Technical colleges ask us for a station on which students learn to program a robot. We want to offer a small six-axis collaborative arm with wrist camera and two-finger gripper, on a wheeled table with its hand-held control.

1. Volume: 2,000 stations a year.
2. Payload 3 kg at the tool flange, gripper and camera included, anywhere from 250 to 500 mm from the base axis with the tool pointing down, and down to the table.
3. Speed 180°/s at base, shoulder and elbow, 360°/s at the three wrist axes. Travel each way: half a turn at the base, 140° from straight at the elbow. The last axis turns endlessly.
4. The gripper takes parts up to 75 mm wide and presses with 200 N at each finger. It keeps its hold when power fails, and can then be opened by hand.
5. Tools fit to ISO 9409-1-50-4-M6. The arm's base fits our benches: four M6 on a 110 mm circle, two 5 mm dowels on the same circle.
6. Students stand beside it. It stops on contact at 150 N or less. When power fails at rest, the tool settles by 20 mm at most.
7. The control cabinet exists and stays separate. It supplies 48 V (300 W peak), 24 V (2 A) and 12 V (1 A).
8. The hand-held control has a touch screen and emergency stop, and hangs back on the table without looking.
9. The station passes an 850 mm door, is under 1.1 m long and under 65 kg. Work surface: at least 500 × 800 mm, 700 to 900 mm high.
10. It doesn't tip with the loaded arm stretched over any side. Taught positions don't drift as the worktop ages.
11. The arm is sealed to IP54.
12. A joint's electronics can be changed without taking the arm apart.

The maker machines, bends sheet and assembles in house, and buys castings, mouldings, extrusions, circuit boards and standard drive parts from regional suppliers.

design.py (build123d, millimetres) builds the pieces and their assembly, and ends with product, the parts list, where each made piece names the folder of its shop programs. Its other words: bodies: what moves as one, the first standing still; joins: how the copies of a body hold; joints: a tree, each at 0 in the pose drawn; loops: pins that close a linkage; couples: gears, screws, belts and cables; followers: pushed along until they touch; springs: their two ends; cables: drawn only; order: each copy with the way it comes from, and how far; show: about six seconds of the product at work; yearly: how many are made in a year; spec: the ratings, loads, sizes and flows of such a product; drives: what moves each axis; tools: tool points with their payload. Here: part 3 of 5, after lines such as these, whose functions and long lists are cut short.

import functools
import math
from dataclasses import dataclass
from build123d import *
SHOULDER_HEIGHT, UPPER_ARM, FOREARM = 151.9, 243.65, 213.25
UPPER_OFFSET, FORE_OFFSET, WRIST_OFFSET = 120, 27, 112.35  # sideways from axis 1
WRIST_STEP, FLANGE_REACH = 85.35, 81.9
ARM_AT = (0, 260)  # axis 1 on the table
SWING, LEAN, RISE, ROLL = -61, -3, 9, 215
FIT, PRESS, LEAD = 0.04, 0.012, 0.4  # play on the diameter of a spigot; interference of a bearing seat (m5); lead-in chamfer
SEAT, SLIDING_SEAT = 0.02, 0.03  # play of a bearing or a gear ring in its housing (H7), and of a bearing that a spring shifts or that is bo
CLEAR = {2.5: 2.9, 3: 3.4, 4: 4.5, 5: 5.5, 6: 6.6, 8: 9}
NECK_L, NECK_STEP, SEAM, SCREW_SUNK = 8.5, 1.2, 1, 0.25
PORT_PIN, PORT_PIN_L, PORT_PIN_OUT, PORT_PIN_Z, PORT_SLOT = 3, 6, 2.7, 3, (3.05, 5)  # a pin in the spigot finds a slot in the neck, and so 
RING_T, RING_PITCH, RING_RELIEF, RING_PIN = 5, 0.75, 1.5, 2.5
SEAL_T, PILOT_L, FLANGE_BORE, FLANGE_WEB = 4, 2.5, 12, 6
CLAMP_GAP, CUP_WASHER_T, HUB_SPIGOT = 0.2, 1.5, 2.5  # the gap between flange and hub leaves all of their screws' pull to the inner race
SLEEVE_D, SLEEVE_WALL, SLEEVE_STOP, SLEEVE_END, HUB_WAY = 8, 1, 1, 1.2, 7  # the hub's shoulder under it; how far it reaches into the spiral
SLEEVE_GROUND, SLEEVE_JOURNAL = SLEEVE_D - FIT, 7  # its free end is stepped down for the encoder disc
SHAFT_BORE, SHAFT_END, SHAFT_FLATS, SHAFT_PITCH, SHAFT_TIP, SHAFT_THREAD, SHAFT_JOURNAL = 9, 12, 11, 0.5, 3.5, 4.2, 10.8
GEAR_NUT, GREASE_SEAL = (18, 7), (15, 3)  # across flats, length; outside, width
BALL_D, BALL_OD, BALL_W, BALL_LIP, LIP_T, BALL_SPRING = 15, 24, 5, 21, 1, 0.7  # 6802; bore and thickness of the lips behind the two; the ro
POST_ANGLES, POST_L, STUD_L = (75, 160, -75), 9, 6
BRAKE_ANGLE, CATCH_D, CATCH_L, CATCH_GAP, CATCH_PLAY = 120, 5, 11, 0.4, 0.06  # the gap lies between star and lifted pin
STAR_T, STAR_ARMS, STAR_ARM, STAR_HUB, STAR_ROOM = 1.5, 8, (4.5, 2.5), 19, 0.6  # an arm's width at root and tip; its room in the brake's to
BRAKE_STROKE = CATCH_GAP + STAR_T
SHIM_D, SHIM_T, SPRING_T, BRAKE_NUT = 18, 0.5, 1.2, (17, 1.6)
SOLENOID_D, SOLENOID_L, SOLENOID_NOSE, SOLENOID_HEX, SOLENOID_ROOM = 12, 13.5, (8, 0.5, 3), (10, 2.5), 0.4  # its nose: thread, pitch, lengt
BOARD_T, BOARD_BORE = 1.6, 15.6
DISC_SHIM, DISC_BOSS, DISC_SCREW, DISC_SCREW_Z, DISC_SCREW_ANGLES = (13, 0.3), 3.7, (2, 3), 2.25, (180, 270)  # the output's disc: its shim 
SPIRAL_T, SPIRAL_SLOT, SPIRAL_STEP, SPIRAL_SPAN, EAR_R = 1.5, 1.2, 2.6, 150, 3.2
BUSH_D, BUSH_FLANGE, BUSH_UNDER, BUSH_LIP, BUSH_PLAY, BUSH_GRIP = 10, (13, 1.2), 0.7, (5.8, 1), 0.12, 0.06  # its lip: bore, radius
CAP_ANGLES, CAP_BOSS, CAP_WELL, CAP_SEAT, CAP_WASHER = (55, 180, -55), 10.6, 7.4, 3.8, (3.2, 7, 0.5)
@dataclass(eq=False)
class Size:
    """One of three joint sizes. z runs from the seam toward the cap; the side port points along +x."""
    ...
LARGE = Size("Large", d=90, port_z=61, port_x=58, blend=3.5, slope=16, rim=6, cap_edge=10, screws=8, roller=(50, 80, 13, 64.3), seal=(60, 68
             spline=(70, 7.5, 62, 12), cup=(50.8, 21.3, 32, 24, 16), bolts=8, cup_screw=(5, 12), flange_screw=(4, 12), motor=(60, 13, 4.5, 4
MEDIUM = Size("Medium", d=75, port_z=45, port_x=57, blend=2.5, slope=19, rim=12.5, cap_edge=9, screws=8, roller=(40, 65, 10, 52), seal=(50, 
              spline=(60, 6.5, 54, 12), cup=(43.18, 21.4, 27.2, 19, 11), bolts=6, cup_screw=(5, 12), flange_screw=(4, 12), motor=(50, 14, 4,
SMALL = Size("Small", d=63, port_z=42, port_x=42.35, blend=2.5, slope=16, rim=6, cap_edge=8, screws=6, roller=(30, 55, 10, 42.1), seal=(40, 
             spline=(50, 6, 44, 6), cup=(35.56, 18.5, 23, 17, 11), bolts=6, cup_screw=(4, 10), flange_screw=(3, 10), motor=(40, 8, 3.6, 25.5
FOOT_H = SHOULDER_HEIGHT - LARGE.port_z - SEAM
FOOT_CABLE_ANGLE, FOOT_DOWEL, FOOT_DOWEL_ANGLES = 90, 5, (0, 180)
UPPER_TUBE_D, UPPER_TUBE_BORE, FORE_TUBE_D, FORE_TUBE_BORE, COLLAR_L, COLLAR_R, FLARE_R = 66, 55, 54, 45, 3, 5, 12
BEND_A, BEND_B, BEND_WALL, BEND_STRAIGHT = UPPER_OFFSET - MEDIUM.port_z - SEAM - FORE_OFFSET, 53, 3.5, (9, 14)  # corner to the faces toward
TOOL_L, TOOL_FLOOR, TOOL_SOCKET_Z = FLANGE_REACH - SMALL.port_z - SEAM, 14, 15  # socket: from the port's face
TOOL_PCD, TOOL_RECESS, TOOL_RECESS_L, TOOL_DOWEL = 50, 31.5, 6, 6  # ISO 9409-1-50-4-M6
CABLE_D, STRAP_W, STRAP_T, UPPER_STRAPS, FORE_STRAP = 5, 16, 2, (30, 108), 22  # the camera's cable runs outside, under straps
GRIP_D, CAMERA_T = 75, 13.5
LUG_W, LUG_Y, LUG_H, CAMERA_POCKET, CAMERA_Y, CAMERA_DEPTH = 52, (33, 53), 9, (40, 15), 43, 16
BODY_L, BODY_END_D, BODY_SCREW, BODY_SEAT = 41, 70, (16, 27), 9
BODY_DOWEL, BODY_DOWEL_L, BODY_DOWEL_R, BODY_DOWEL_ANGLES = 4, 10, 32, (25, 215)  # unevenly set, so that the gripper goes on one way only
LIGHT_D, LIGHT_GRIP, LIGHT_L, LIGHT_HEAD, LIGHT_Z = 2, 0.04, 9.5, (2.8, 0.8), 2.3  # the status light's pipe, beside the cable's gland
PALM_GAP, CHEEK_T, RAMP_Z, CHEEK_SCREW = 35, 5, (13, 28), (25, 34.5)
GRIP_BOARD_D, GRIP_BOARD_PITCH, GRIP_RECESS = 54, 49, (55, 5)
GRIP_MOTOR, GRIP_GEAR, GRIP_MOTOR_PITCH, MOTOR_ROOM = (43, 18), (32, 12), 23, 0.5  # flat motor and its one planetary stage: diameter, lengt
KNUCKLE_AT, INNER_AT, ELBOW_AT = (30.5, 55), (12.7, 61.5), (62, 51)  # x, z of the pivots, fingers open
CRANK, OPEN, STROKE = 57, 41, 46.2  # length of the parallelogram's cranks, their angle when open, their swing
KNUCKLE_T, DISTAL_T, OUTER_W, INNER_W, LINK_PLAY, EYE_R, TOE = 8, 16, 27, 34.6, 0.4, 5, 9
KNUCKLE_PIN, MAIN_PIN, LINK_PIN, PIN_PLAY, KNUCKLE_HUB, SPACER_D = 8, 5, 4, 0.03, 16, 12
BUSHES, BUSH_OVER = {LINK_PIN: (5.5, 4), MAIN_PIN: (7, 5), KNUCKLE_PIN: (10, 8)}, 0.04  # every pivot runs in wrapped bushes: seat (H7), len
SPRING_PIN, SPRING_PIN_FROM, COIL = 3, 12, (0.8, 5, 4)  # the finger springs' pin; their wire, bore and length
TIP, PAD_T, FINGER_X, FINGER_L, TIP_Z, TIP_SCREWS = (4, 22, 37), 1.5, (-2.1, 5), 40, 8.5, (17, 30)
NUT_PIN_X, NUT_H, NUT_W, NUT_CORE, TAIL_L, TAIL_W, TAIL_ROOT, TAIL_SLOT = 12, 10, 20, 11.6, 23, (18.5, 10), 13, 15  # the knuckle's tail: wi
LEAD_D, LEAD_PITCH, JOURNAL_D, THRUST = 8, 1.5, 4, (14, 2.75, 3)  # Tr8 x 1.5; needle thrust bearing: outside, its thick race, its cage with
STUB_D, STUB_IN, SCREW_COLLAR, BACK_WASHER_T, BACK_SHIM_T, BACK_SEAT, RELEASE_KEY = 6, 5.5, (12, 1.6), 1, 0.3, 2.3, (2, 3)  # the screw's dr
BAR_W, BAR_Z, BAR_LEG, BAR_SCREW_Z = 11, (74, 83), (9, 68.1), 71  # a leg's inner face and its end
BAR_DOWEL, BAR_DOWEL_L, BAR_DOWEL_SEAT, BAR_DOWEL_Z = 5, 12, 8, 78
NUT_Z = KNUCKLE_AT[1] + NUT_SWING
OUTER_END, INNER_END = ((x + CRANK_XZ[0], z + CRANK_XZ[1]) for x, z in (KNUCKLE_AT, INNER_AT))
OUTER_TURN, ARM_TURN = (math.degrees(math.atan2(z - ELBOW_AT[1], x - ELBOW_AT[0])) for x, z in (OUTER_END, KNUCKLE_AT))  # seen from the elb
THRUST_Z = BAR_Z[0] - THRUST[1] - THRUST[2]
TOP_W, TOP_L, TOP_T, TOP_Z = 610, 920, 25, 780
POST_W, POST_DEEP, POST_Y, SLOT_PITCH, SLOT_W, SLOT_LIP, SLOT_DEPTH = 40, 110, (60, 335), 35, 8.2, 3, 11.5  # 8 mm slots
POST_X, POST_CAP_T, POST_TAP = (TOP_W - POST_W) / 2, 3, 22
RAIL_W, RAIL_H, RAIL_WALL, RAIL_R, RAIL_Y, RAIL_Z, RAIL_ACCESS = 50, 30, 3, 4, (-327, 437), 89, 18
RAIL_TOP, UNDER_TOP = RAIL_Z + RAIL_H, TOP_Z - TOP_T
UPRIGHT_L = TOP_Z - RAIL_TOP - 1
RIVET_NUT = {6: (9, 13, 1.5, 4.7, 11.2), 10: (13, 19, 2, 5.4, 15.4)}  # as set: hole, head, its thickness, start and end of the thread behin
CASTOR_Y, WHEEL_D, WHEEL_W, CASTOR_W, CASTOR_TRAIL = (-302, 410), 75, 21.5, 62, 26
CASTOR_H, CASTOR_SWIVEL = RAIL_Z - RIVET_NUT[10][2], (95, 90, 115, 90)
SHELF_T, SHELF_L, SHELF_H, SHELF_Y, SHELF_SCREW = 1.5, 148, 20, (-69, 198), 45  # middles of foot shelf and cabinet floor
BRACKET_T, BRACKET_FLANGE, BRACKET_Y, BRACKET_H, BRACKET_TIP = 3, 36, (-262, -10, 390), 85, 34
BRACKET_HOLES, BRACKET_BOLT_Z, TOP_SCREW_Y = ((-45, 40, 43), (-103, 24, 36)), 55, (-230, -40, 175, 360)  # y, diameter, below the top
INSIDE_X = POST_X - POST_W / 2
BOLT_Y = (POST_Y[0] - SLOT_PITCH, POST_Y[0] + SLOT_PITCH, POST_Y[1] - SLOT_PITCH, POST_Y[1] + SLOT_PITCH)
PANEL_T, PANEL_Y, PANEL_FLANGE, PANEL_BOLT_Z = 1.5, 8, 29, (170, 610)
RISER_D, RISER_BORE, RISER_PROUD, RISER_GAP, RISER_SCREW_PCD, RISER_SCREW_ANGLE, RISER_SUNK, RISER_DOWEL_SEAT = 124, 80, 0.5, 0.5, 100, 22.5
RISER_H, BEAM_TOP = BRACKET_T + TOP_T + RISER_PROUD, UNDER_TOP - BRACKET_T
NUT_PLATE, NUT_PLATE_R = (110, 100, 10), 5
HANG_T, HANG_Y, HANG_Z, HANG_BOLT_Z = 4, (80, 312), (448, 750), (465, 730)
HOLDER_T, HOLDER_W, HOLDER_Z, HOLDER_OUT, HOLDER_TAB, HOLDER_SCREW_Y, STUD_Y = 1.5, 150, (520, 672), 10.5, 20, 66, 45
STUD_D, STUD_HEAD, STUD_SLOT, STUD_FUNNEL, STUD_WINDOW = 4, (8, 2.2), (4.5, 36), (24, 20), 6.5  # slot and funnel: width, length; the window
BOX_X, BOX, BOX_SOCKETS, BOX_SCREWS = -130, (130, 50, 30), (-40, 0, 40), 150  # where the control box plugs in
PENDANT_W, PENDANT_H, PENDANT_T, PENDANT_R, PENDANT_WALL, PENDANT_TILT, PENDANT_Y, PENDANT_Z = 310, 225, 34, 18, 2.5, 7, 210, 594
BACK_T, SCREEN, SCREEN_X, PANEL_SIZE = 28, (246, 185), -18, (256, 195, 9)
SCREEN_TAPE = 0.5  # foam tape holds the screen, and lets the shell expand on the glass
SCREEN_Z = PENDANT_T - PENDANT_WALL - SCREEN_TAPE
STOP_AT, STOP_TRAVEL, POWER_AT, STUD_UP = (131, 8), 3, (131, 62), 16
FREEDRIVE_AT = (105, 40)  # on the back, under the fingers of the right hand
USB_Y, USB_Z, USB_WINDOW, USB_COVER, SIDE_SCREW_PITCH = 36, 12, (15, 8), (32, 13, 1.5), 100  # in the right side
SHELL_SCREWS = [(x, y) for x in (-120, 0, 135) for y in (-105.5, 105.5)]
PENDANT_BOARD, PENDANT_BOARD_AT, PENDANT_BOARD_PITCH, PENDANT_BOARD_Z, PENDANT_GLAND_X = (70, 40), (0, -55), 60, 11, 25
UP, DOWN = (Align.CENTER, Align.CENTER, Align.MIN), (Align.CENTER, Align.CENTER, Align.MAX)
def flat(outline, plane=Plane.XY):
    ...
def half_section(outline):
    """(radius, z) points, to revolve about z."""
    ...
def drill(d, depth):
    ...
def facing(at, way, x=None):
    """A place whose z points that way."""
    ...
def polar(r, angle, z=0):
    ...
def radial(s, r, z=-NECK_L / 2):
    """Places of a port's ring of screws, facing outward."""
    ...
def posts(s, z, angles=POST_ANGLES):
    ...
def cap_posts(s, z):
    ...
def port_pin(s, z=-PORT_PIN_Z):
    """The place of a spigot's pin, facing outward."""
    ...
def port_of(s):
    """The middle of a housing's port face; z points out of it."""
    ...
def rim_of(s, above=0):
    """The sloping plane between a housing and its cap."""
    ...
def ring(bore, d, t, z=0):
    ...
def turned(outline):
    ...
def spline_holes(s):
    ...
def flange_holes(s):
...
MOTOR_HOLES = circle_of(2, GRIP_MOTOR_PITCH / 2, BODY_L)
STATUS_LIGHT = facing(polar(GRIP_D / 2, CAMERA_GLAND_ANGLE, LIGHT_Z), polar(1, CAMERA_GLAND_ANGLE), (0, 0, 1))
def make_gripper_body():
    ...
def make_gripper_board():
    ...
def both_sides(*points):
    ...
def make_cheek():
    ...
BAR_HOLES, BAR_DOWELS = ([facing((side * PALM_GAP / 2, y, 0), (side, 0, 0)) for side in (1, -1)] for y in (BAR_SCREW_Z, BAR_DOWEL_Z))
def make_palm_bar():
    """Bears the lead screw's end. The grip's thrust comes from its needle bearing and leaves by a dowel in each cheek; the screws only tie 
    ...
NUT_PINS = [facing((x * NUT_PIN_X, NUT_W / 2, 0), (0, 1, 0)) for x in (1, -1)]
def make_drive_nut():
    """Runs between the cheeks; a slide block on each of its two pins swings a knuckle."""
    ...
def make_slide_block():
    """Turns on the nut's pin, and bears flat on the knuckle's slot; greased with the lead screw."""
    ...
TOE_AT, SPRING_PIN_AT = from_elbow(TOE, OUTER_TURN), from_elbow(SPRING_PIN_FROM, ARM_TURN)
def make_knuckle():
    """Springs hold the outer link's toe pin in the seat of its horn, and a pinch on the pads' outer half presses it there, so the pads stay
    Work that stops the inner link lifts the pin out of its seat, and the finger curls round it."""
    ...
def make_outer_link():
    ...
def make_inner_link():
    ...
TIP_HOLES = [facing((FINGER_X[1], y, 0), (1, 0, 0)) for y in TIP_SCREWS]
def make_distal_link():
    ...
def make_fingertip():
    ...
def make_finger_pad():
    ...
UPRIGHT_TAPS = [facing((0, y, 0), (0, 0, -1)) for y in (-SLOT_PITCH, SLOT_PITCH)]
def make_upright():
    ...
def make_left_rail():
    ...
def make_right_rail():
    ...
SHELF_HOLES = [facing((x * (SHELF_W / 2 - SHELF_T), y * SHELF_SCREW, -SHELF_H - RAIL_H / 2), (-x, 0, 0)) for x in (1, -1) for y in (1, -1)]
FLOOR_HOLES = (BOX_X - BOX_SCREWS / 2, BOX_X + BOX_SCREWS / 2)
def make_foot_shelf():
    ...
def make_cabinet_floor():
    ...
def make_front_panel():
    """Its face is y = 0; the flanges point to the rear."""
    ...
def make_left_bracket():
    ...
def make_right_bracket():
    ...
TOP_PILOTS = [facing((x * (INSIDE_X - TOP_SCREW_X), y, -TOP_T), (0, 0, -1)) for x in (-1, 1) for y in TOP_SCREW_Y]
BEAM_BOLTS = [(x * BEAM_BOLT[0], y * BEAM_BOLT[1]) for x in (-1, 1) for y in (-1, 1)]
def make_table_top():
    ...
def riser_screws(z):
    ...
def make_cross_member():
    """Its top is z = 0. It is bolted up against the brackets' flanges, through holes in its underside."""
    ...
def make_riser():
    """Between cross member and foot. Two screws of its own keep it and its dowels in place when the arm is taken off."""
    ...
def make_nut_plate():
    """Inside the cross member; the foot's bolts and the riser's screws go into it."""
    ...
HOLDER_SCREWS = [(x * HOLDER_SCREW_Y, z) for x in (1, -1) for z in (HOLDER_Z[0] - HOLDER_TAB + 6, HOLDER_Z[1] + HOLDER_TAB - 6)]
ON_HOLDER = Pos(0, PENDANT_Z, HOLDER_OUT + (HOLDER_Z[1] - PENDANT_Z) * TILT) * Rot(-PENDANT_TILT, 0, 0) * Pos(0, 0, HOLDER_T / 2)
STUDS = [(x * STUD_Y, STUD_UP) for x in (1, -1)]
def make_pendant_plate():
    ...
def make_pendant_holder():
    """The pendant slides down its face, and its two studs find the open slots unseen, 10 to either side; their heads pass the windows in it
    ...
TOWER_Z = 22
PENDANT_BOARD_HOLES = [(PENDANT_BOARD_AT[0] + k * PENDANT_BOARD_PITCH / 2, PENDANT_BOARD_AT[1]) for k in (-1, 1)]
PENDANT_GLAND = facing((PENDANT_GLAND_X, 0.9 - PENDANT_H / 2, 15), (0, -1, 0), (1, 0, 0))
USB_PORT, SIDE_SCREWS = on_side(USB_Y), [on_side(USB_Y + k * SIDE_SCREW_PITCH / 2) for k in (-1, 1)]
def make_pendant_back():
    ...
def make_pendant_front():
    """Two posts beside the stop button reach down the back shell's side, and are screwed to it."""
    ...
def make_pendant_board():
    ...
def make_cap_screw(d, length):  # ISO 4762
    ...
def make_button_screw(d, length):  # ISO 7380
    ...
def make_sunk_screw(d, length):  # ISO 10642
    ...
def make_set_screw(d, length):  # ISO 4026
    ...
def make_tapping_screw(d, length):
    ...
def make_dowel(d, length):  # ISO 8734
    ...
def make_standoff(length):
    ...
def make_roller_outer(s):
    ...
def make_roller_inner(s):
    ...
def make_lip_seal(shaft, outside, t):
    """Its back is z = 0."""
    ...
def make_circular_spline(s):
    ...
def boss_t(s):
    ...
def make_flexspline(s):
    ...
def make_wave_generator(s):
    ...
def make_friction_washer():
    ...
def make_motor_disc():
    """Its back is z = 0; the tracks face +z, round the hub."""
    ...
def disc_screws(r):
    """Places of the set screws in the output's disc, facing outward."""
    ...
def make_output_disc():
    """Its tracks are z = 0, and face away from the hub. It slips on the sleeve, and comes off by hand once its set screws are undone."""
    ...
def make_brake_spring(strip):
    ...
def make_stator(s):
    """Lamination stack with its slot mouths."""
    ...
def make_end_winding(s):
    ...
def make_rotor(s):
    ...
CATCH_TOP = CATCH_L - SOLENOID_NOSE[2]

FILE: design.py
def make_solenoid():
    """Its shoulder seats on the brake's tower at z = 0. Its bore is the pin's only guide."""
    r, nose, end, guide, floor = SOLENOID_D / 2, SOLENOID_NOSE[0] / 2, -SOLENOID_NOSE[2], (CATCH_D + CATCH_PLAY) / 2, CATCH_TOP - 1 - BRAKE_STROKE
    across, head = SOLENOID_HEX
    with BuildPart() as solenoid:
        revolve(half_section([(guide, end), (nose, end, 0.3), (nose, 0), (r, 0), (r, SOLENOID_L - head), (0, SOLENOID_L - head),
                              (0, CATCH_TOP), (guide + 0.4, CATCH_TOP), (guide + 0.4, floor), (guide, floor)]), Axis.Z)
        with BuildSketch(Plane.XY.offset(SOLENOID_L - head)):
            RegularPolygon(across / 2, 6, major_radius=False)
        extrude(amount=head)
    return solenoid.part


def make_catch_pin():
    """The solenoid's plunger, lifted; without power its spring drops it between the star's arms."""
    r, end = CATCH_D / 2, -SOLENOID_NOSE[2]
    return turned([(0, end), (r, end, 0.3), (r, CATCH_TOP - 1), (r + 0.3, CATCH_TOP - 1), (r + 0.3, CATCH_TOP), (0, CATCH_TOP)])


SLIP_L, SLIP_CAP, SLIP_RIB = 16, 4.6, 0.2


def make_slip_ring_stator():
    bore, under = SLEEVE_JOURNAL / 2 + 0.04, SLEEVE_END + 0.3
    return turned([(bore, -BUSH_UNDER), (BUSH_D / 2 - 0.05, -BUSH_UNDER, 0.3), (BUSH_D / 2 - 0.05, SPIRAL_T), (6.5, SPIRAL_T), (6.5, SLIP_CAP, 0.5), (0, SLIP_CAP), (0, 3 - SLIP_L), (1.5, 3 - SLIP_L), (1.5, under), (bore, under)])


def make_slip_ring_rotor():
    """Two crush ribs grip the sleeve's bore, 0.2 tight."""
    r = SLEEVE_D / 2 - SLEEVE_WALL - 0.1
    grips = [p for z in (2 - SLIP_L, -3) for p in ((r, z - 0.5), (r + SLIP_RIB, z), (r + SLIP_RIB, z + 1.5), (r, z + 2))]
    return turned([(0, -SLIP_L), (r, -SLIP_L), *grips, (r, SLEEVE_END), (1.55, SLEEVE_END), (1.55, 2.9 - SLIP_L), (0, 2.9 - SLIP_L)])


def make_gland(thread, bore, length, across):
    """Its thread points to -z."""
    with BuildPart() as gland:
        with BuildSketch():
            RegularPolygon(across / 2, 6, major_radius=False)
        extrude(amount=3)
        revolve(half_section([(0, -length), (thread / 2, -length), (thread / 2, 4), (across / 2, 4), (across / 2, 1.2 * across, 2), (0, 1.2 * across)]), Axis.Z)
        Hole(bore / 2)
    return gland.part


def make_light_pipe():
    """Its ribbed shank points to -z, toward a diode at the gripper board's edge."""
    shank, (head, height) = (LIGHT_D + LIGHT_GRIP) / 2, LIGHT_HEAD
    return turned([(0, -LIGHT_L), (shank, -LIGHT_L, 0.2), (shank, 0), (head / 2, 0), (head / 2, height, 0.5), (0, height)])


def make_thin_nut(thread, across, t):
    with BuildPart() as nut:
        with BuildSketch():
            RegularPolygon(across / 2, 6, major_radius=False)
            Circle(thread / 2, mode=Mode.SUBTRACT)
        extrude(amount=t)
    return nut.part


def make_lock_nut():  # ISO 7040, M6
    with BuildPart() as nut:
        add(make_thin_nut(6, 10, 5.2))
        revolve(half_section([(3, 5.2), (4.7, 5.2), (4.7, 7, 0.7), (3, 7)]), Axis.Z)
    return nut.part


def make_tool_socket():
    return turned([(0, -6), (4, -6), (4, 0), (5, 0), (5, 2), (4, 2), (4, 7, 0.4), (2.7, 7), (2.7, 3), (0, 3)])


def make_socket_cap():
    return turned([(4, 2), (5.2, 2), (5.2, 9, 1), (0, 9), (0, 7), (4, 7)])


def make_camera():
    with BuildPart() as camera:
        with BuildSketch():
            RectangleRounded(CAMERA_POCKET[0] - 0.2, CAMERA_POCKET[1] - 0.2, 3.5)
        extrude(amount=-CAMERA_DEPTH)
        with Locations((0, 1.5)):
            drill(9, 1.5)  # lens
            with GridLocations(26, 0, 2, 1):
                drill(5, 0.8)  # lights
    return camera.part


def make_grip_motor():
    """Its face is z = 0. The planet carrier has no shaft, but a splined socket."""
    (motor_d, motor_l), (gear_d, gear_l), socket = GRIP_MOTOR, GRIP_GEAR, STUB_D / 2 + 0.03
    with BuildPart() as motor:
        revolve(half_section([(0, -gear_l - motor_l), (motor_d / 2, -gear_l - motor_l, 1), (motor_d / 2, -gear_l, 0.5), (gear_d / 2, -gear_l), (gear_d / 2, 0, LEAD),
                              (socket, 0), (socket, -STUB_IN - 0.5), (0, -STUB_IN - 0.5)]), Axis.Z)
        with PolarLocations(GRIP_MOTOR_PITCH / 2, 2):
            drill(3, 4.5)
    return motor.part


COLLAR_Z = BODY_L - BACK_SEAT + BACK_SHIM_T + BACK_WASHER_T
LEAD_THREAD = (COLLAR_Z + SCREW_COLLAR[1] - MOTOR_FACE, THRUST_Z - MOTOR_FACE)


def make_lead_screw():
    """Closing, it pushes on the palm bar's needle bearing; opening, its collar pushes on a washer in the body. The shim under that is picked to leave 0.02 to 0.05 of end play.
    Its stub slides in the gearhead's socket, which so takes no thrust. A key in its tip opens the fingers when the power is off."""
    (start, end), tip, collar, (key, deep) = LEAD_THREAD, BAR_Z[1] - MOTOR_FACE - 0.5, COLLAR_Z - MOTOR_FACE, RELEASE_KEY
    with BuildPart() as part:
        revolve(half_section([(0, -STUB_IN), (STUB_D / 2, -STUB_IN, LEAD), (STUB_D / 2, collar), (SCREW_COLLAR[0] / 2, collar), (SCREW_COLLAR[0] / 2, start), (LEAD_D / 2, start),
                              (LEAD_D / 2, end, 0.3), (JOURNAL_D / 2, end), (JOURNAL_D / 2, tip, 0.3), (0, tip)]), Axis.Z)
        with BuildSketch(Plane.XY.offset(tip)):
            RegularPolygon(key / 2, 6, major_radius=False)
        extrude(amount=-deep, mode=Mode.SUBTRACT)
    return part.part


def make_bush(pin):
    """Its bore is as it is once pressed in, with its running play."""
    (seat, length), bore = BUSHES[pin], (pin + PIN_PLAY) / 2
    r = (seat + BUSH_OVER) / 2
    return turned([(bore, -length / 2), (r, -length / 2, 0.3), (r, length / 2, 0.3), (bore, length / 2)])


def spring_legs():
    """Root and tip of each leg of a finger spring: one lies under the knuckle's pin, the other behind the toe pin, each drawn 0.2 into it."""
    wire, bore, length = COIL
    legs, r = [], (bore + wire) / 2
    for turn, far, pin, sense, z in ((ARM_TURN, SPRING_PIN_FROM, SPRING_PIN, 1, wire / 2 + 0.05), (OUTER_TURN, TOE, LINK_PIN, -1, length - wire / 2 - 0.05)):
        lean = math.asin((r + (pin + wire) / 2 - 0.2) / far)
        heading = turn + sense * math.degrees(lean)
        root = Vector(ELBOW_AT) + polar(r - 0.05, heading - sense * 90, z)
        legs.append((root, root + polar(far * math.cos(lean) + 2, heading)))
    return legs


def make_finger_spring():
    wire, bore, length = COIL
    with BuildPart() as spring:
        add(Pos(ELBOW_AT) * ring(bore, bore + 2 * wire, length))
        for root, tip in spring_legs():
            with Locations(facing(root, tip - root)):
                Cylinder(wire / 2, (tip - root).length, align=UP)
    return spring.part


def make_strap(tube_d):
    """Round a tube and the cable that lies on its +x side."""
    with BuildPart() as strap:
        with BuildSketch():
            for grow, mode in ((STRAP_T, Mode.ADD), (0, Mode.SUBTRACT)):
                big, small, apart = tube_d / 2 + grow, CABLE_D / 2 + 0.3 + grow, (tube_d + CABLE_D) / 2 + 0.3
                angle = math.degrees(math.acos((big - small) / apart))
                with BuildLine(mode=Mode.PRIVATE) as edge:
                    back, nose = CenterArc((0, 0), big, angle, 360 - 2 * angle), CenterArc((apart, 0), small, -angle, 2 * angle)
                    Line(back @ 1, nose @ 0)
                    Line(nose @ 1, back @ 0)
                make_face(edge.edges(), mode=mode)
        extrude(amount=STRAP_W / 2, both=True)
    return strap.part


def make_slot_nut():
    """Its shoulders are z = 0; the slot runs along x."""
    with BuildPart() as nut:
        half = [(3.9, 1.2), (3.9, 0), (6.75, 0), (6.75, -4), (4.35, -6.4)]
        extrude(flat(half + [(-y, z) for y, z in half[::-1]], Plane.YZ), amount=11, both=True)
        Hole(3)
    return nut.part


def make_upright_cap():
    with BuildPart() as part:
        with BuildSketch():
            RectangleRounded(POST_W, POST_DEEP, 2)
        extrude(amount=POST_CAP_T)
        chamfer(part.faces().sort_by(Axis.Z)[-1].edges(), 0.8)
        with GridLocations(0, SLOT_PITCH, 1, 2):
            Box(35, 11, 8, align=DOWN)
    return part.part


def make_rail_plug():
    with BuildPart() as plug:
        with BuildSketch():
            RectangleRounded(RAIL_W, RAIL_H, RAIL_R)
        extrude(amount=3)
        chamfer(plug.faces().sort_by(Axis.Z)[-1].edges(), 1)
        with BuildSketch():
            RectangleRounded(RAIL_W - 2 * RAIL_WALL, RAIL_H - 2 * RAIL_WALL, 2)
            Rectangle(RAIL_W - 10, RAIL_H - 10, mode=Mode.SUBTRACT)
        extrude(amount=-12)
    return plug.part


def make_rivet_nut(thread):
    """The wall's face is z = 0, its body points to +z; the fold behind the wall isn't drawn."""
    d, head, t, start, end = RIVET_NUT[thread]
    neck = thread / 2 + 0.5
    return turned([(neck, -t), (head / 2, -t), (head / 2, 0), (d / 2, 0), (d / 2, end), (thread / 2, end), (thread / 2, start), (neck, start)])


AXLE = Location((CASTOR_TRAIL, 0, WHEEL_D / 2 - CASTOR_H), (90, 0, 0))
HUB_D = 60


def make_castor_stem():
    with BuildPart() as stem:
        with BuildSketch():
            RegularPolygon(8, 6, major_radius=False)
        extrude(amount=-3)
        revolve(half_section([(0, -35), (5, -35), (5, 15, 1), (0, 15)]), Axis.Z)
    return stem.part


def make_castor_fork():
    gap = CASTOR_W - 2 * WHEEL_W - 1
    with BuildPart() as fork:
        with Locations(AXLE):
            Cylinder(WHEEL_D / 2 - 4, gap)
        with Locations((0, 0, -3.1)):
            Cylinder(gap / 2 - 0.5, 45, align=DOWN)
            Cylinder(14, 8, align=DOWN)
        with Locations((CASTOR_TRAIL + 26, 0, -27)):
            Box(26, gap - 3, 4)  # brake pedal
        with Locations(AXLE):
            Hole(4.1)
        drill(10.2, 35.2)
    return fork.part


def make_castor_hubs():
    near, far = CASTOR_W / 2 - WHEEL_W, CASTOR_W / 2 - 0.5
    half = [(4, near), (HUB_D / 2, near), (HUB_D / 2, far), (HUB_D / 2 - 8, far + 1.5), (0, far + 2)]
    return turned(half + [(r, -z) for r, z in half[::-1]])


def make_castor_tyre():
    with BuildPart() as tyre:
        add(ring(HUB_D, WHEEL_D, WHEEL_W, -WHEEL_W / 2))
        fillet(tyre.edges().filter_by(GeomType.CIRCLE).group_by(SortBy.RADIUS)[-1], 4)
    return tyre.part


def make_socket_box():
    with BuildPart() as box:
        with BuildSketch():
            RectangleRounded(BOX_SCREWS + 20, BOX[1], 5)
            with GridLocations(BOX_SCREWS, 0, 2, 1):
                Circle(CLEAR[4] / 2, mode=Mode.SUBTRACT)
        extrude(amount=3)
        Box(*BOX, align=UP)
        with Locations(*((x, 0, BOX[2]) for x in BOX_SOCKETS)):
            Cylinder(9, 25, align=UP)
    return box.part


def make_screen():
    with BuildPart() as screen:
        Box(*PANEL_SIZE, align=DOWN)
    return screen.part


def make_screen_tape():
    with BuildPart() as tape:
        with BuildSketch():
            Rectangle(*PANEL_SIZE[:2])
            Rectangle(*SCREEN, mode=Mode.SUBTRACT)
        extrude(amount=SCREEN_TAPE)
    return tape.part


def make_stop_body():
    """The panel's face is z = 0."""
    return turned([(0, -26), (7, -26), (7, -12), (8, -12), (8, 0), (19.5, 0), (19.5, 2), (16, 6), (5, 6), (5, 1), (6, 1), (6, -STOP_TRAVEL), (0, -STOP_TRAVEL)])


def make_stop_head():
    return turned([(0, 0), (6, 0), (6, 1), (5, 1), (5, 9), (15, 9), (15, 14), (12, 17), (0, 18)])


def make_push_button():
    return turned([(0, -18), (5, -18), (5, -10), (6, -10), (6, 0), (8, 0), (8, 1.5, 0.6), (5, 1.5), (5, 2.5), (0, 3)])


def make_usb_socket():
    """The wall's face is z = 0; its body has a barb at each end, behind the wall."""
    w, h = (size - 0.2 for size in USB_WINDOW)
    with BuildPart() as socket:
        barb = [(w / 2, 0), (w / 2, -PENDANT_WALL - 0.1), (w / 2 + 0.5, -PENDANT_WALL - 0.1), (w / 2, -PENDANT_WALL - 4), (w / 2, -16)]
        extrude(flat(barb + [(-x, z) for x, z in barb[::-1]], Plane.XZ), amount=h / 2 - 0.4, both=True)
        with BuildSketch():
            RectangleRounded(*USB_COVER[:2], 3)
        extrude(amount=USB_COVER[2])  # its bezel with the rubber flap, shut
    return socket.part


def make_stud():
    """The cone under its head draws the pendant against the holder."""
    neck, (head, tall) = HOLDER_T + 0.4, STUD_HEAD
    return turned([(0, -8), (1.6, -8), (1.6, 0), (STUD_D / 2, 0), (STUD_D / 2, neck), (head / 2, neck + tall - 0.4), (head / 2, neck + tall), (0, neck + tall)])


# ================================================================ where everything stands
BEAM = Pos(*ARM_AT, BEAM_TOP)
FOOT = BEAM * Pos(0, 0, RISER_H)
ARM = FOOT * Rot(0, 0, SWING)  # x along the arm's plane, y sideways
UPWARD = Vector(math.sin(math.radians(LEAN)), 0, math.cos(math.radians(LEAN)))
FORWARD = Vector(math.cos(math.radians(RISE)), 0, math.sin(math.radians(RISE)))
X, Y, Z = Vector(1, 0, 0), Vector(0, 1, 0), Vector(0, 0, 1)
AT_SHOULDER = Vector(0, -UPPER_OFFSET, SHOULDER_HEIGHT)
AT_ELBOW = AT_SHOULDER + UPWARD * UPPER_ARM
AT_BEND = AT_ELBOW + Y * (UPPER_OFFSET - FORE_OFFSET)
AT_WRIST_1 = AT_BEND + FORWARD * FOREARM
AT_WRIST_2 = AT_WRIST_1 - Y * (WRIST_OFFSET - FORE_OFFSET)
AT_WRIST_3 = AT_WRIST_2 + X * WRIST_STEP


def housing_at(s, crossing, cap_way, port_way):
    return ARM * facing(crossing - cap_way * s.port_z, cap_way, port_way)


BEND = ARM * facing(AT_BEND, Y, FORWARD)
FLANGE = ARM * Pos(AT_WRIST_3 - Z * (SMALL.port_z + SEAM)) * Rot(0, 0, ROLL)

HOUSINGS = [housing_at(LARGE, Z * SHOULDER_HEIGHT, Z, -Y), housing_at(LARGE, AT_SHOULDER, -Y, UPWARD), housing_at(MEDIUM, AT_ELBOW, -Y, -UPWARD),
            housing_at(SMALL, AT_WRIST_1, Y, -FORWARD), housing_at(SMALL, AT_WRIST_2, -X, Y), housing_at(SMALL, AT_WRIST_3, Z, -X)]
SIZES = [LARGE, LARGE, MEDIUM, SMALL, SMALL, SMALL]
SIDE_PORTS = [at * port_of(s) for at, s in zip(HOUSINGS, SIZES)]
# The ten ports from the foot outward: size, face, link.
PORTS = [(LARGE, FOOT * Pos(0, 0, FOOT_H), "trolley"), (LARGE, SIDE_PORTS[0], "turret"), (LARGE, SIDE_PORTS[1], "upper arm"), (MEDIUM, SIDE_PORTS[2], "upper arm"),
         (MEDIUM, BEND * BEND_PORTS[0][1], "forearm"), (SMALL, BEND * BEND_PORTS[1][1], "forearm"), (SMALL, SIDE_PORTS[3], "forearm"),
         (SMALL, SIDE_PORTS[4], "first wrist link"), (SMALL, SIDE_PORTS[5], "second wrist link"), (SMALL, FLANGE, "tool")]


@dataclass(eq=False)
class Axle:
    """One of the six joints: its housing stands at `at` on `link`, its output at `out` on `out_link`."""

    name: str
    s: Size
    at: Location
    link: str
    out: Location
    out_link: str
    port: int  # that takes its output flange

    def sized(self, piece, count):
        """The names of its copies of a piece that comes in three sizes."""
        first = count * [j for j in AXLES if j.s is self.s].index(self)
        return [f"{self.s.name} {piece}-{first + k + 1}" for k in range(count)]

    def copy(self, piece):
        return self.sized(piece, 1)[0]

    def copies(self, piece, count=lambda s: 1):
        """The names of its copies of a piece that all joints share."""
        first = sum(count(j.s) for j in AXLES[:AXLES.index(self)])
        return [f"{piece}-{first + k + 1}" for k in range(count(self.s))]


AXLES = [Axle(name, s, at, link, PORTS[port][1] * Pos(0, 0, SEAM), PORTS[port][2], port) for s, at, (name, link, port) in zip(SIZES, HOUSINGS, [
    ("base", "turret", 0), ("shoulder", "upper arm", 1), ("elbow", "upper arm", 4), ("wrist 1", "forearm", 7), ("wrist 2", "first wrist link", 8), ("wrist 3", "second wrist link", 9)])]
UPPER, FORE = PORTS[2][1], PORTS[5][1]  # the two tubes
STRAPS = [ARM * facing(AT_SHOULDER + UPWARD * (LARGE.port_x + along), UPWARD, Y.cross(-UPWARD)) for along in UPPER_STRAPS]
STRAPS.append(ARM * facing(AT_BEND + FORWARD * (BEND_B + FORE_STRAP), FORWARD, FORWARD.cross(Y)))

GRIP = FLANGE * Pos(0, 0, -TOOL_L - CAMERA_T) * Rot(180, 0, 0)
FINGERS = [GRIP * Rot(0, 0, turn) * Rot(90, 0, 0) for turn in (0, 180)]  # x outward, y toward the tips
TIPS = [f * Pos(INNER_END) * Pos(FINGER_X[0], 0) * Rot(0, -90, 0) for f in FINGERS]
FINGER_SPRINGS = [f * Pos(0, 0, z) for f in FINGERS for z in (KNUCKLE_T / 2 + 0.1, -KNUCKLE_T / 2 - 0.1 - COIL[2])]
CHEEKS = [f * Pos(0, 0, PALM_GAP / 2 + CHEEK_T) for f in FINGERS]
PALM_BAR = GRIP * Plane.YZ.location


def at_both_faces(pin, *pivots):
    """Places of the bushes that lie flush with a link's two faces; pivots: (point, width of the link)."""
    return [f * Pos(*at, side * (width - BUSHES[pin][1]) / 2) for f in FINGERS for at, width in pivots for side in (1, -1)]


UPRIGHTS = [Pos(x * POST_X, y, RAIL_TOP) for x in (-1, 1) for y in POST_Y]
CASTORS = [Pos(x, y, CASTOR_H) * Rot(0, 0, turn) for (x, y), turn in zip([(x * POST_X, y) for x in (-1, 1) for y in CASTOR_Y], CASTOR_SWIVEL)]
RAIL_ENDS = [facing((x * POST_X, y, RAIL_Z + RAIL_H / 2), (0, way, 0), X) for x in (-1, 1) for y, way in zip(RAIL_Y, (-1, 1))]
SHELVES = [Pos(0, y, RAIL_TOP + SHELF_H) for y in SHELF_Y]
HANG = facing((-TOP_W / 2 - HANG_T, PENDANT_Y, 0), -X, -Y)
PENDANT = HANG * ON_HOLDER
# Screws into the uprights' slots: the place on the upright's face, and the sheet under the head.
SLOT_SCREWS = ([(facing((x * INSIDE_X, BOLT_Y[0], z), (-x, 0, 0), Z), PANEL_T) for x in (-1, 1) for z in PANEL_BOLT_Z]
               + [(facing((x * INSIDE_X, y, UNDER_TOP - BRACKET_BOLT_Z), (-x, 0, 0), Z), BRACKET_T) for x in (-1, 1) for y in BOLT_Y]
               + [(facing((-TOP_W / 2, y, z), -X, Z), HANG_T) for y in BOLT_Y[1:3] for z in HANG_BOLT_Z])
PORT_SCREWS = [[at * p for p in radial(s, s.neck_d / 2 - SCREW_SUNK)] for s, at, _ in PORTS]
PORT_PINS = [at * port_pin(s) for s, at, _ in PORTS]
SHELF_SCREWS = [at * p for at in SHELVES for p in SHELF_HOLES]
CHEEK_SCREWS = [at * Pos(p) * Pos(0, 0, -0.2) for at in CHEEKS for p in both_sides(CHEEK_SCREW)]


def housed(s, part, z=0):
    """A copy in each joint of that size, placed in the housing."""
    return [j.at * Pos(0, 0, z) * part for j in AXLES if j.s is s]


def driven(s, part, z=0):
    """A copy in each joint of that size, placed on the output."""
    return [j.out * Pos(0, 0, z) * part for j in AXLES if j.s is s]


def in_all(part, places, side="at"):
    return [getattr(j, side) * place * part for j in AXLES for place in places(j.s)]


def copies(part, places):
    return [place * part for place in places]


def up(*heights):
    return [Pos(0, 0, z) for z in heights]


def windings(s):
    return [j.at * place * make_end_winding(s) for j in AXLES if j.s is s for place in (Pos(0, 0, s.z_stack + s.motor[1]), Pos(0, 0, s.z_stack) * Rot(180, 0, 0))]


def cup_screws(s):
    return [j.out * p * make_cap_screw(*s.cup_screw) for j in AXLES if j.s is s for p in cup_holes(s, s.z_cup + boss_t(s) + CUP_WASHER_T)]


def flange_screws(s):
    return [j.out * p * make_cap_screw(*s.flange_screw) for j in AXLES if j.s is s for p in flange_holes(s)]


def shaft_bearings(s):
    return up(s.z_front, s.z_rear)


if __name__ == "__main__":
    assembly = Compound(children=[
        Pos(-POST_X, 0, RAIL_Z) * make_left_rail(),  # Left rail-1
        Pos(POST_X, 0, RAIL_Z) * make_right_rail(),  # Right rail-1
        *copies(make_rail_plug(), RAIL_ENDS),  # Rail plug
        *copies(make_rivet_nut(10), [c * Pos(0, 0, RIVET_NUT[10][2]) for c in CASTORS]),  # Rivet nut
        *copies(make_rivet_nut(6), [at * Pos(0, 0, -SHELF_T - RIVET_NUT[6][2]) * Rot(180, 0, 0) for at in SHELF_SCREWS]),  # Shelf rivet nut
        *copies(make_castor_stem(), CASTORS),  # Castor stem
        *copies(make_castor_fork(), CASTORS),  # Castor fork
        *copies(make_castor_hubs(), [c * AXLE for c in CASTORS]),  # Castor hubs
        *copies(make_castor_tyre(), [c * AXLE * Pos(0, 0, side * (CASTOR_W - WHEEL_W) / 2) for c in CASTORS for side in (1, -1)]),  # Castor tyre
        *copies(make_upright(), UPRIGHTS),  # Upright
        *copies(make_cap_screw(8, 20), [u * p * Pos(0, 0, RAIL_WALL) for u in UPRIGHTS for p in UPRIGHT_TAPS]),  # Upright screw
        *copies(make_upright_cap(), [u * Pos(0, 0, UPRIGHT_L) for u in UPRIGHTS]),  # Upright cap
        *copies(make_slot_nut(), [at * Pos(0, 0, -SLOT_LIP) for at, _ in SLOT_SCREWS]),  # Slot nut
        *copies(make_button_screw(6, 12), [at * Pos(0, 0, t) for at, t in SLOT_SCREWS]),  # Slot screw
        SHELVES[0] * make_foot_shelf(),  # Foot shelf-1
        SHELVES[1] * make_cabinet_floor(),  # Cabinet floor-1
        *copies(make_button_screw(6, 16), SHELF_SCREWS),  # Shelf screw
        SHELVES[1] * Pos(BOX_X, 0, 0) * make_socket_box(),  # Socket box-1
        *copies(make_tapping_screw(4.2, 9.5), [SHELVES[1] * Pos(x, 0, 3) for x in FLOOR_HOLES]),  # Box screw
        Pos(0, PANEL_Y, 0) * make_front_panel(),  # Front panel-1
        Pos(-INSIDE_X, 0, UNDER_TOP) * make_left_bracket(),  # Left bracket-1
        Pos(INSIDE_X, 0, UNDER_TOP) * make_right_bracket(),  # Right bracket-1
        Pos(0, 0, TOP_Z) * make_table_top(),  # Table top-1
        *copies(make_tapping_screw(4.2, 19), [Pos(0, 0, TOP_Z - BRACKET_T) * p for p in TOP_PILOTS]),  # Top screw
        BEAM * make_cross_member(),  # Cross member-1
        *copies(make_cap_screw(6, 14), [BEAM * facing((*p, -RAIL_WALL), -Z) for p in BEAM_BOLTS]),  # Cross member screw
        *copies(make_lock_nut(), [BEAM * Pos(*p, BRACKET_T) for p in BEAM_BOLTS]),  # Cross member nut
        BEAM * Pos(0, 0, -RAIL_WALL - NUT_PLATE[2]) * make_nut_plate(),  # Nut plate-1
        BEAM * make_riser(),  # Riser-1
        *copies(make_cap_screw(6, 30), [BEAM * p for p in riser_screws(RISER_H - RISER_SUNK)]),  # Riser screw
        HANG * make_pendant_plate(),  # Pendant plate-1
        HANG * make_pendant_holder(),  # Pendant holder-1
        *copies(make_button_screw(4, 6), [HANG * Pos(*p, HOLDER_T) for p in HOLDER_SCREWS]),  # Holder screw

        PENDANT * make_pendant_back(),  # Pendant back-1
        PENDANT * make_pendant_front(),  # Pendant front-1
        PENDANT * Pos(SCREEN_X, 0, SCREEN_Z) * make_screen(),  # Touch screen-1
        PENDANT * Pos(SCREEN_X, 0, SCREEN_Z) * make_screen_tape(),  # Screen tape-1
        PENDANT * Pos(*STOP_AT, PENDANT_T) * make_stop_body(),  # Stop button body-1
        PENDANT * Pos(*STOP_AT, PENDANT_T) * make_stop_head(),  # Stop button head-1
        PENDANT * Pos(*STOP_AT, PENDANT_T - PENDANT_WALL - 4) * make_thin_nut(16, 19, 4),  # Stop button nut-1
        PENDANT * facing((*FREEDRIVE_AT, 0), -Z) * make_push_button(),  # Freedrive button-1
        PENDANT * Pos(*FREEDRIVE_AT, PENDANT_WALL) * make_thin_nut(12, 14, 3),  # Freedrive button nut-1
        PENDANT * USB_PORT * make_usb_socket(),  # USB socket-1
        PENDANT * Pos(*POWER_AT, PENDANT_T) * make_push_button(),  # Power button-1
        PENDANT * Pos(*POWER_AT, PENDANT_T - PENDANT_WALL - 3) * make_thin_nut(12, 14, 3),  # Power button nut-1
        PENDANT * Pos(*PENDANT_BOARD_AT, PENDANT_BOARD_Z) * make_pendant_board(),  # Pendant board-1
        *copies(make_tapping_screw(2.9, 9.5), [PENDANT * Pos(*p, PENDANT_BOARD_Z + BOARD_T) for p in PENDANT_BOARD_HOLES]),  # Pendant board screw
        *copies(make_tapping_screw(2.9, 9.5), [PENDANT * facing((*p, TOWER_Z - PENDANT_WALL), -Z) for p in SHELL_SCREWS]),  # Shell screw
        *copies(make_tapping_screw(2.9, 9.5), [PENDANT * p for p in SIDE_SCREWS]),  # Side screw
        *copies(make_stud(), [PENDANT * facing((*p, 0), -Z) for p in STUDS]),  # Hanging stud
        *copies(make_gland(12, 7.2, 8, 15), [PENDANT * PENDANT_GLAND * Pos(0, 0, 0.75), FOOT * FOOT_GLAND]),  # Cable gland
        PENDANT * PENDANT_GLAND * Pos(0, 0, -5.4) * make_thin_nut(12, 15, 3),  # Gland nut-1

        FOOT * make_foot(),  # Foot-1
        *copies(make_dowel(FOOT_DOWEL, 16), [FOOT * p * Pos(0, 0, -6) for p in FOOT_DOWELS]),  # Foot dowel
        *copies(make_cap_screw(6, 55), [FOOT * p for p in FOOT_BOLTS]),  # Foot bolt
        UPPER * make_upper_tube(),  # Upper tube-1
        BEND * make_elbow_bend(),  # Elbow bend-1
        FORE * make_forearm_tube(),  # Forearm tube-1
        *copies(make_sunk_screw(3, 8), [p for ring_of_screws in PORT_SCREWS for p in ring_of_screws]),  # Port screw
        *copies(make_dowel(PORT_PIN, PORT_PIN_L), [p * Pos(0, 0, PORT_PIN_OUT - PORT_PIN_L) for p in PORT_PINS]),  # Port pin
        *copies(make_large_band(), [at for s, at, _ in PORTS if s is LARGE]),  # Large band
        *copies(make_medium_band(), [at for s, at, _ in PORTS if s is MEDIUM]),  # Medium band
        *copies(make_small_band(), [at for s, at, _ in PORTS if s is SMALL]),  # Small band

        *housed(LARGE, make_large_housing()),  # Large housing
        *housed(LARGE, make_large_cap()),  # Large cap
        *copies(make_large_gasket(), [j.at * rim_of(LARGE).location for j in AXLES if j.s is LARGE]),  # Large gasket
        *housed(LARGE, make_large_bearing_ring()),  # Large bearing ring
        *housed(LARGE, make_lip_seal(*LARGE.seal, SEAL_T), 0.6),  # Large lip seal
        *housed(LARGE, make_roller_outer(LARGE), RING_T),  # Large roller outer ring
        *driven(LARGE, make_roller_inner(LARGE), RING_T),  # Large roller inner ring
        *driven(LARGE, make_large_output_flange()),  # Large output flange
        *driven(LARGE, make_large_sliding_ring(), -SEAM),  # Large sliding ring
        *driven(LARGE, make_large_hub()),  # Large hub
        *driven(LARGE, make_flexspline(LARGE)),  # Large flexspline
        *driven(LARGE, make_large_cup_washer(), LARGE.z_cup + boss_t(LARGE)),  # Large cup washer
        *driven(LARGE, make_large_sleeve(), LARGE.z_hub + SLEEVE_STOP),  # Large sleeve
        *cup_screws(LARGE),  # Large cup screw
        *flange_screws(LARGE),  # Large flange screw
        *housed(LARGE, make_circular_spline(LARGE)),  # Large circular spline
        *housed(LARGE, make_wave_generator(LARGE)),  # Large wave generator
        *housed(LARGE, make_large_motor_shaft()),  # Large motor shaft
        *housed(LARGE, make_stator(LARGE)),  # Large stator
        *windings(LARGE),  # Large winding
        *housed(LARGE, make_rotor(LARGE)),  # Large rotor
        *housed(LARGE, make_large_rear_plate()),  # Large rear plate
        *housed(LARGE, make_large_brake_star(), LARGE.z_brake + SHIM_T),  # Large brake star
        *housed(LARGE, make_brake_spring(0.8), LARGE.z_nut - SPRING_T),  # Large brake spring
        *housed(LARGE, make_large_drive_board(), LARGE.z_board),  # Large drive board
        *housed(LARGE, make_large_spiral_plate(), LARGE.z_spiral),  # Large spiral plate

        *housed(MEDIUM, make_medium_housing()),  # Medium housing
        *housed(MEDIUM, make_medium_cap()),  # Medium cap
        *copies(make_medium_gasket(), [j.at * rim_of(MEDIUM).location for j in AXLES if j.s is MEDIUM]),  # Medium gasket
        *housed(MEDIUM, make_medium_bearing_ring()),  # Medium bearing ring
        *housed(MEDIUM, make_lip_seal(*MEDIUM.seal, SEAL_T), 0.6),  # Medium lip seal
        *housed(MEDIUM, make_roller_outer(MEDIUM), RING_T),  # Medium roller outer ring
        *driven(MEDIUM, make_roller_inner(MEDIUM), RING_T),  # Medium roller inner ring
        *driven(MEDIUM, make_medium_output_flange()),  # Medium output flange
        *driven(MEDIUM, make_medium_sliding_ring(), -SEAM),  # Medium sliding ring
        *driven(MEDIUM, make_medium_hub()),  # Medium hub
        *driven(MEDIUM, make_flexspline(MEDIUM)),  # Medium flexspline
        *driven(MEDIUM, make_medium_cup_washer(), MEDIUM.z_cup + boss_t(MEDIUM)),  # Medium cup washer
        *driven(MEDIUM, make_medium_sleeve(), MEDIUM.z_hub + SLEEVE_STOP),  # Medium sleeve
        *cup_screws(MEDIUM),  # Medium cup screw
        *flange_screws(MEDIUM),  # Medium flange screw
        *housed(MEDIUM, make_circular_spline(MEDIUM)),  # Medium circular spline
        *housed(MEDIUM, make_wave_generator(MEDIUM)),  # Medium wave generator
        *housed(MEDIUM, make_medium_motor_shaft()),  # Medium motor shaft
        *housed(MEDIUM, make_stator(MEDIUM)),  # Medium stator
        *windings(MEDIUM),  # Medium winding
        *housed(MEDIUM, make_rotor(MEDIUM)),  # Medium rotor
        *housed(MEDIUM, make_medium_rear_plate()),  # Medium rear plate
        *housed(MEDIUM, make_medium_brake_star(), MEDIUM.z_brake + SHIM_T),  # Medium brake star
        *housed(MEDIUM, make_brake_spring(0.4), MEDIUM.z_nut - SPRING_T),  # Medium brake spring
        *housed(MEDIUM, make_medium_drive_board(), MEDIUM.z_board),  # Medium drive board
        *housed(MEDIUM, make_medium_spiral_plate(), MEDIUM.z_spiral),  # Medium spiral plate

        *housed(SMALL, make_small_housing()),  # Small housing
        *housed(SMALL, make_small_cap()),  # Small cap
        *copies(make_small_gasket(), [j.at * rim_of(SMALL).location for j in AXLES if j.s is SMALL]),  # Small gasket
        *housed(SMALL, make_small_bearing_ring()),  # Small bearing ring
        *housed(SMALL, make_lip_seal(*SMALL.seal, SEAL_T), 0.6),  # Small lip seal
        *housed(SMALL, make_roller_outer(SMALL), RING_T),  # Small roller outer ring
        *driven(SMALL, make_roller_inner(SMALL), RING_T),  # Small roller inner ring
        *driven(SMALL, make_small_output_flange()),  # Small output flange
        *driven(SMALL, make_small_sliding_ring(), -SEAM),  # Small sliding ring
        *driven(SMALL, make_small_hub()),  # Small hub
        *driven(SMALL, make_flexspline(SMALL)),  # Small flexspline
        *driven(SMALL, make_small_cup_washer(), SMALL.z_cup + boss_t(SMALL)),  # Small cup washer
        *driven(SMALL, make_small_sleeve(), SMALL.z_hub + SLEEVE_STOP),  # Small sleeve
        *cup_screws(SMALL),  # Small cup screw
        *flange_screws(SMALL),  # Small flange screw
        *housed(SMALL, make_circular_spline(SMALL)),  # Small circular spline
        *housed(SMALL, make_wave_generator(SMALL)),  # Small wave generator
        *housed(SMALL, make_small_motor_shaft()),  # Small motor shaft
        *housed(SMALL, make_stator(SMALL)),  # Small stator
        *windings(SMALL),  # Small winding
        *housed(SMALL, make_rotor(SMALL)),  # Small rotor
        *housed(SMALL, make_small_rear_plate()),  # Small rear plate
        *housed(SMALL, make_small_brake_star(), SMALL.z_brake + SHIM_T),  # Small brake star
        *housed(SMALL, make_brake_spring(0.25), SMALL.z_nut - SPRING_T),  # Small brake spring
        *housed(SMALL, make_small_drive_board(), SMALL.z_board),  # Small drive board
        *housed(SMALL, make_small_spiral_plate(), SMALL.z_spiral),  # Small spiral plate

        *in_all(make_cap_screw(3, 12), lambda s: [Pos(0, 0, -s.spline[1]) * p for p in spline_holes(s)]),  # Spline screw
        *in_all(make_gear_nut(), lambda s: up(s.z_spline)),  # Gear nut
        *in_all(make_lip_seal(SLEEVE_GROUND, *GREASE_SEAL), lambda s: [facing((0, 0, s.z_spline + GREASE_SEAL[1] - GEAR_NUT[1]), -Z)]),  # Grease seal
        *in_all(ring(BALL_D, 17.9, BALL_W), shaft_bearings),  # Shaft bearing inner ring
        *in_all(ring(18, BALL_OD, BALL_W), shaft_bearings),  # Shaft bearing outer ring
        *in_all(ring(20, BALL_OD - 0.4, BALL_SPRING), lambda s: up(s.z_front - BALL_SPRING)),  # Bearing spring
        *in_all(make_friction_washer(), lambda s: up(s.z_brake, s.z_brake + SHIM_T + STAR_T)),  # Friction washer
        *in_all(make_thin_nut(SHAFT_END, *BRAKE_NUT), lambda s: up(s.z_nut)),  # Brake nut
        *in_all(make_motor_disc(), lambda s: up(s.z_disc)),  # Motor encoder ring
        *in_all(ring(SLEEVE_JOURNAL + FIT, *DISC_SHIM), lambda s: up(s.z_track - DISC_SHIM[1])),  # Disc shim
        *in_all(make_output_disc(), lambda s: up(s.z_track)),  # Output encoder ring
        *in_all(make_set_screw(*DISC_SCREW), lambda s: [Pos(0, 0, s.z_track) * p for p in disc_screws((SLEEVE_JOURNAL - SEAT) / 2 + DISC_SCREW[1])]),  # Disc screw
        *in_all(make_solenoid(), solenoid_at),  # Brake solenoid
        *in_all(make_catch_pin(), solenoid_at),  # Catch pin
        *in_all(make_standoff(POST_L), lambda s: posts(s, s.z_plate)),  # Lower standoff
        *copies(make_standoff(LARGE.upper_post), [j.at * p for j in AXLES[:2] for p in posts(j.s, j.s.z_board + BOARD_T)]),  # Long standoff
        *copies(make_standoff(SMALL.upper_post), [j.at * p for j in AXLES[2:] for p in posts(j.s, j.s.z_board + BOARD_T)]),  # Short standoff
        *in_all(make_button_screw(3, 5), lambda s: posts(s, s.z_spiral + SPIRAL_T)),  # Plate screw
        *copies(make_sleeve_bush(), [j.at * Pos(0, 0, j.s.z_spiral) for j in AXLES[:5]]),  # Sleeve bush
        HOUSINGS[5] * Pos(0, 0, SMALL.z_spiral) * make_slip_ring_stator(),  # Slip ring stator-1
        HOUSINGS[5] * Pos(0, 0, SMALL.z_spiral) * make_slip_ring_rotor(),  # Slip ring rotor-1
        *in_all(ring(*CAP_WASHER), lambda s: cap_posts(s, s.top - CAP_SEAT)),  # Cap washer
        *in_all(make_button_screw(3, 6), lambda s: cap_posts(s, s.top - CAP_SEAT + CAP_WASHER[2])),  # Cap screw
        *copies(make_strap(UPPER_TUBE_D), STRAPS[:2]),  # Upper strap
        STRAPS[2] * make_strap(FORE_TUBE_D),  # Forearm strap-1

        FLANGE * make_tool_flange(),  # Tool flange-1
        FLANGE * Pos(0, 0, TOOL_BOARD_Z) * make_tool_board(),  # Tool board-1
        FLANGE * TOOL_SOCKET * make_tool_socket(),  # Tool socket-1
        FLANGE * TOOL_SOCKET * make_socket_cap(),  # Socket cap-1
        FLANGE * TOOL_PIN * Pos(0, 0, -5.5) * make_dowel(TOOL_DOWEL, 12),  # Tool dowel-1
        *copies(make_cap_screw(2.5, 6), [at * p * Pos(0, 0, BOARD_T) for at, holes in ((FLANGE, TOOL_BOARD_HOLES), (GRIP, GRIP_BOARD_HOLES)) for p in holes]),  # Board screw
        GRIP * make_camera_housing(),  # Camera housing-1
        GRIP * Pos(0, CAMERA_Y, 0) * make_camera(),  # Camera-1
        GRIP * CAMERA_GLAND * make_gland(8, CABLE_D + 0.2, 6, 10),  # Camera gland-1
        *copies(make_cap_screw(6, 14), [GRIP * p * Pos(0, 0, -CAMERA_SEAT) for p in CAMERA_BOLTS]),  # Camera screw
        *copies(make_dowel(BODY_DOWEL, BODY_DOWEL_L), [GRIP * p * Pos(0, 0, -6) for p in BODY_DOWELS]),  # Body dowel
        GRIP * make_gripper_body(),  # Gripper body-1
        GRIP * STATUS_LIGHT * make_light_pipe(),  # Light pipe-1
        *copies(make_cap_screw(5, 16), [GRIP * Pos(*p, BODY_SEAT) for p in BODY_SCREWS]),  # Body screw
        GRIP * Pos(0, 0, GRIP_RECESS[1]) * Rot(180, 0, 0) * make_gripper_board(),  # Gripper board-1
        GRIP * Pos(0, 0, MOTOR_FACE) * make_grip_motor(),  # Gripper motor-1

        GRIP * Pos(0, 0, MOTOR_FACE) * make_lead_screw(),  # Lead screw-1
        *copies(make_sunk_screw(3, 8), [GRIP * p * Pos(0, 0, -0.25) for p in MOTOR_HOLES]),  # Motor screw
        GRIP * ring(STUB_D + 0.1, SCREW_COLLAR[0], BACK_SHIM_T, BODY_L - BACK_SEAT),  # Collar shim-1
        GRIP * ring(STUB_D + 0.2, SCREW_COLLAR[0], BACK_WASHER_T, COLLAR_Z - BACK_WASHER_T),  # Collar washer-1
        GRIP * Pos(0, 0, NUT_Z) * make_drive_nut(),  # Drive nut-1
        *copies(make_slide_block(), [f * Pos(NUT_PIN_X, NUT_Z) * Rot(0, 0, -STROKE / 2) for f in FINGERS]),  # Slide block
        *copies(make_dowel(LINK_PIN, NUT_W), [GRIP * Pos(0, 0, NUT_Z) * p * Pos(0, 0, -NUT_W) for p in NUT_PINS]),  # Nut pin
        GRIP * ring(JOURNAL_D + FIT, THRUST[0], THRUST[1], THRUST_Z),  # Thrust race-1
        GRIP * ring(JOURNAL_D + FIT, THRUST[0], THRUST[2], THRUST_Z + THRUST[1]),  # Thrust cage-1
        PALM_BAR * make_palm_bar(),  # Palm bar-1
        *copies(make_dowel(BAR_DOWEL, BAR_DOWEL_L), [PALM_BAR * p * Pos(0, 0, CHEEK_T - BAR_DOWEL_L) for p in BAR_DOWELS]),  # Bar dowel
        *copies(make_cheek(), CHEEKS),  # Cheek
        *copies(make_sunk_screw(4, 12), CHEEK_SCREWS),  # Cheek screw
        *copies(make_sunk_screw(3, 10), [c * Pos(0, BAR_SCREW_Z, -0.25) for c in CHEEKS]),  # Bar screw
        *copies(make_knuckle(), FINGERS),  # Knuckle
        *copies(make_bush(KNUCKLE_PIN), [f * Pos(KNUCKLE_AT) for f in FINGERS]),  # Knuckle bush
        *copies(make_bush(MAIN_PIN), at_both_faces(MAIN_PIN, (INNER_AT, INNER_W))),  # Inner link bush
        *copies(make_bush(LINK_PIN), at_both_faces(LINK_PIN, (ELBOW_AT, KNUCKLE_T), (INNER_END, DISTAL_T), (OUTER_END, DISTAL_T))),  # Finger bush
        *copies(make_dowel(KNUCKLE_PIN, PALM_GAP + 2 * CHEEK_T), [f * Pos(*KNUCKLE_AT, -PALM_GAP / 2 - CHEEK_T) for f in FINGERS]),  # Knuckle pin
        *copies(ring(KNUCKLE_PIN + 0.2, SPACER_D, (PALM_GAP - KNUCKLE_T) / 2 - 0.1), [f * facing((*KNUCKLE_AT, side * (KNUCKLE_T / 2 + 0.1)), (0, 0, side)) for f in FINGERS for side in (1, -1)]),  # Knuckle spacer
        *copies(make_dowel(SPRING_PIN, 16), [f * Pos(*SPRING_PIN_AT, -8) for f in FINGERS]),  # Spring pin
        *copies(make_finger_spring(), FINGER_SPRINGS),  # Finger spring
        *copies(make_outer_link(), [f * Pos(ELBOW_AT) * Rot(0, 0, OUTER_TURN) for f in FINGERS]),  # Outer link
        *copies(make_dowel(LINK_PIN, 26), [f * Pos(*p, -13) for f in FINGERS for p in (ELBOW_AT, TOE_AT, OUTER_END)]),  # Outer pin
        *copies(make_inner_link(), [f * Pos(INNER_AT) * Rot(0, 0, 90 - OPEN) for f in FINGERS]),  # Inner link
        *copies(make_dowel(MAIN_PIN, 12), [c * Pos(*p, -12) for c in CHEEKS for p in both_sides(INNER_AT)]),  # Stub pin
        *copies(make_dowel(LINK_PIN, 32), [f * Pos(*INNER_END, -16) for f in FINGERS]),  # Inner pin
        *copies(make_distal_link(), [f * Pos(INNER_END) for f in FINGERS]),  # Distal link
        *copies(make_fingertip(), TIPS),  # Fingertip
        *copies(make_finger_pad(), [t * Pos(0, 0, TIP[0]) for t in TIPS]),  # Finger pad
        *copies(make_sunk_screw(3, 10), [f * Pos(INNER_END) * p * Pos(0, 0, -0.25) for f in FINGERS for p in TIP_HOLES]),  # Tip screw
    ])


# ================================================================ pieces
GREY, BLUE, BRIGHT, BLACK, PALE = "#85878a paint", "#9cc7e4 plastic", "aluminium", "#202124 anodised", "#d5d7d4 paint"


def made(name, material, finish, **more):
    return {name: {"folder": name.lower().replace(" ", "_"), "material": material, "finish": finish, **more}}


def bought(name, what, finish=None, grams=None, material=None, **more):
    return {name: {"bought": what, **{k: v for k, v in dict(finish=finish, grams=grams, material=material).items() if v}, **more}}


def thread(male, d, pitch, start, end):
    return {"male": male, "d": d, "pitch": pitch, "from": [0, 0, start] if isinstance(start, (int, float)) else list(start), "to": [0, 0, end] if isinstance(end, (int, float)) else list(end)}
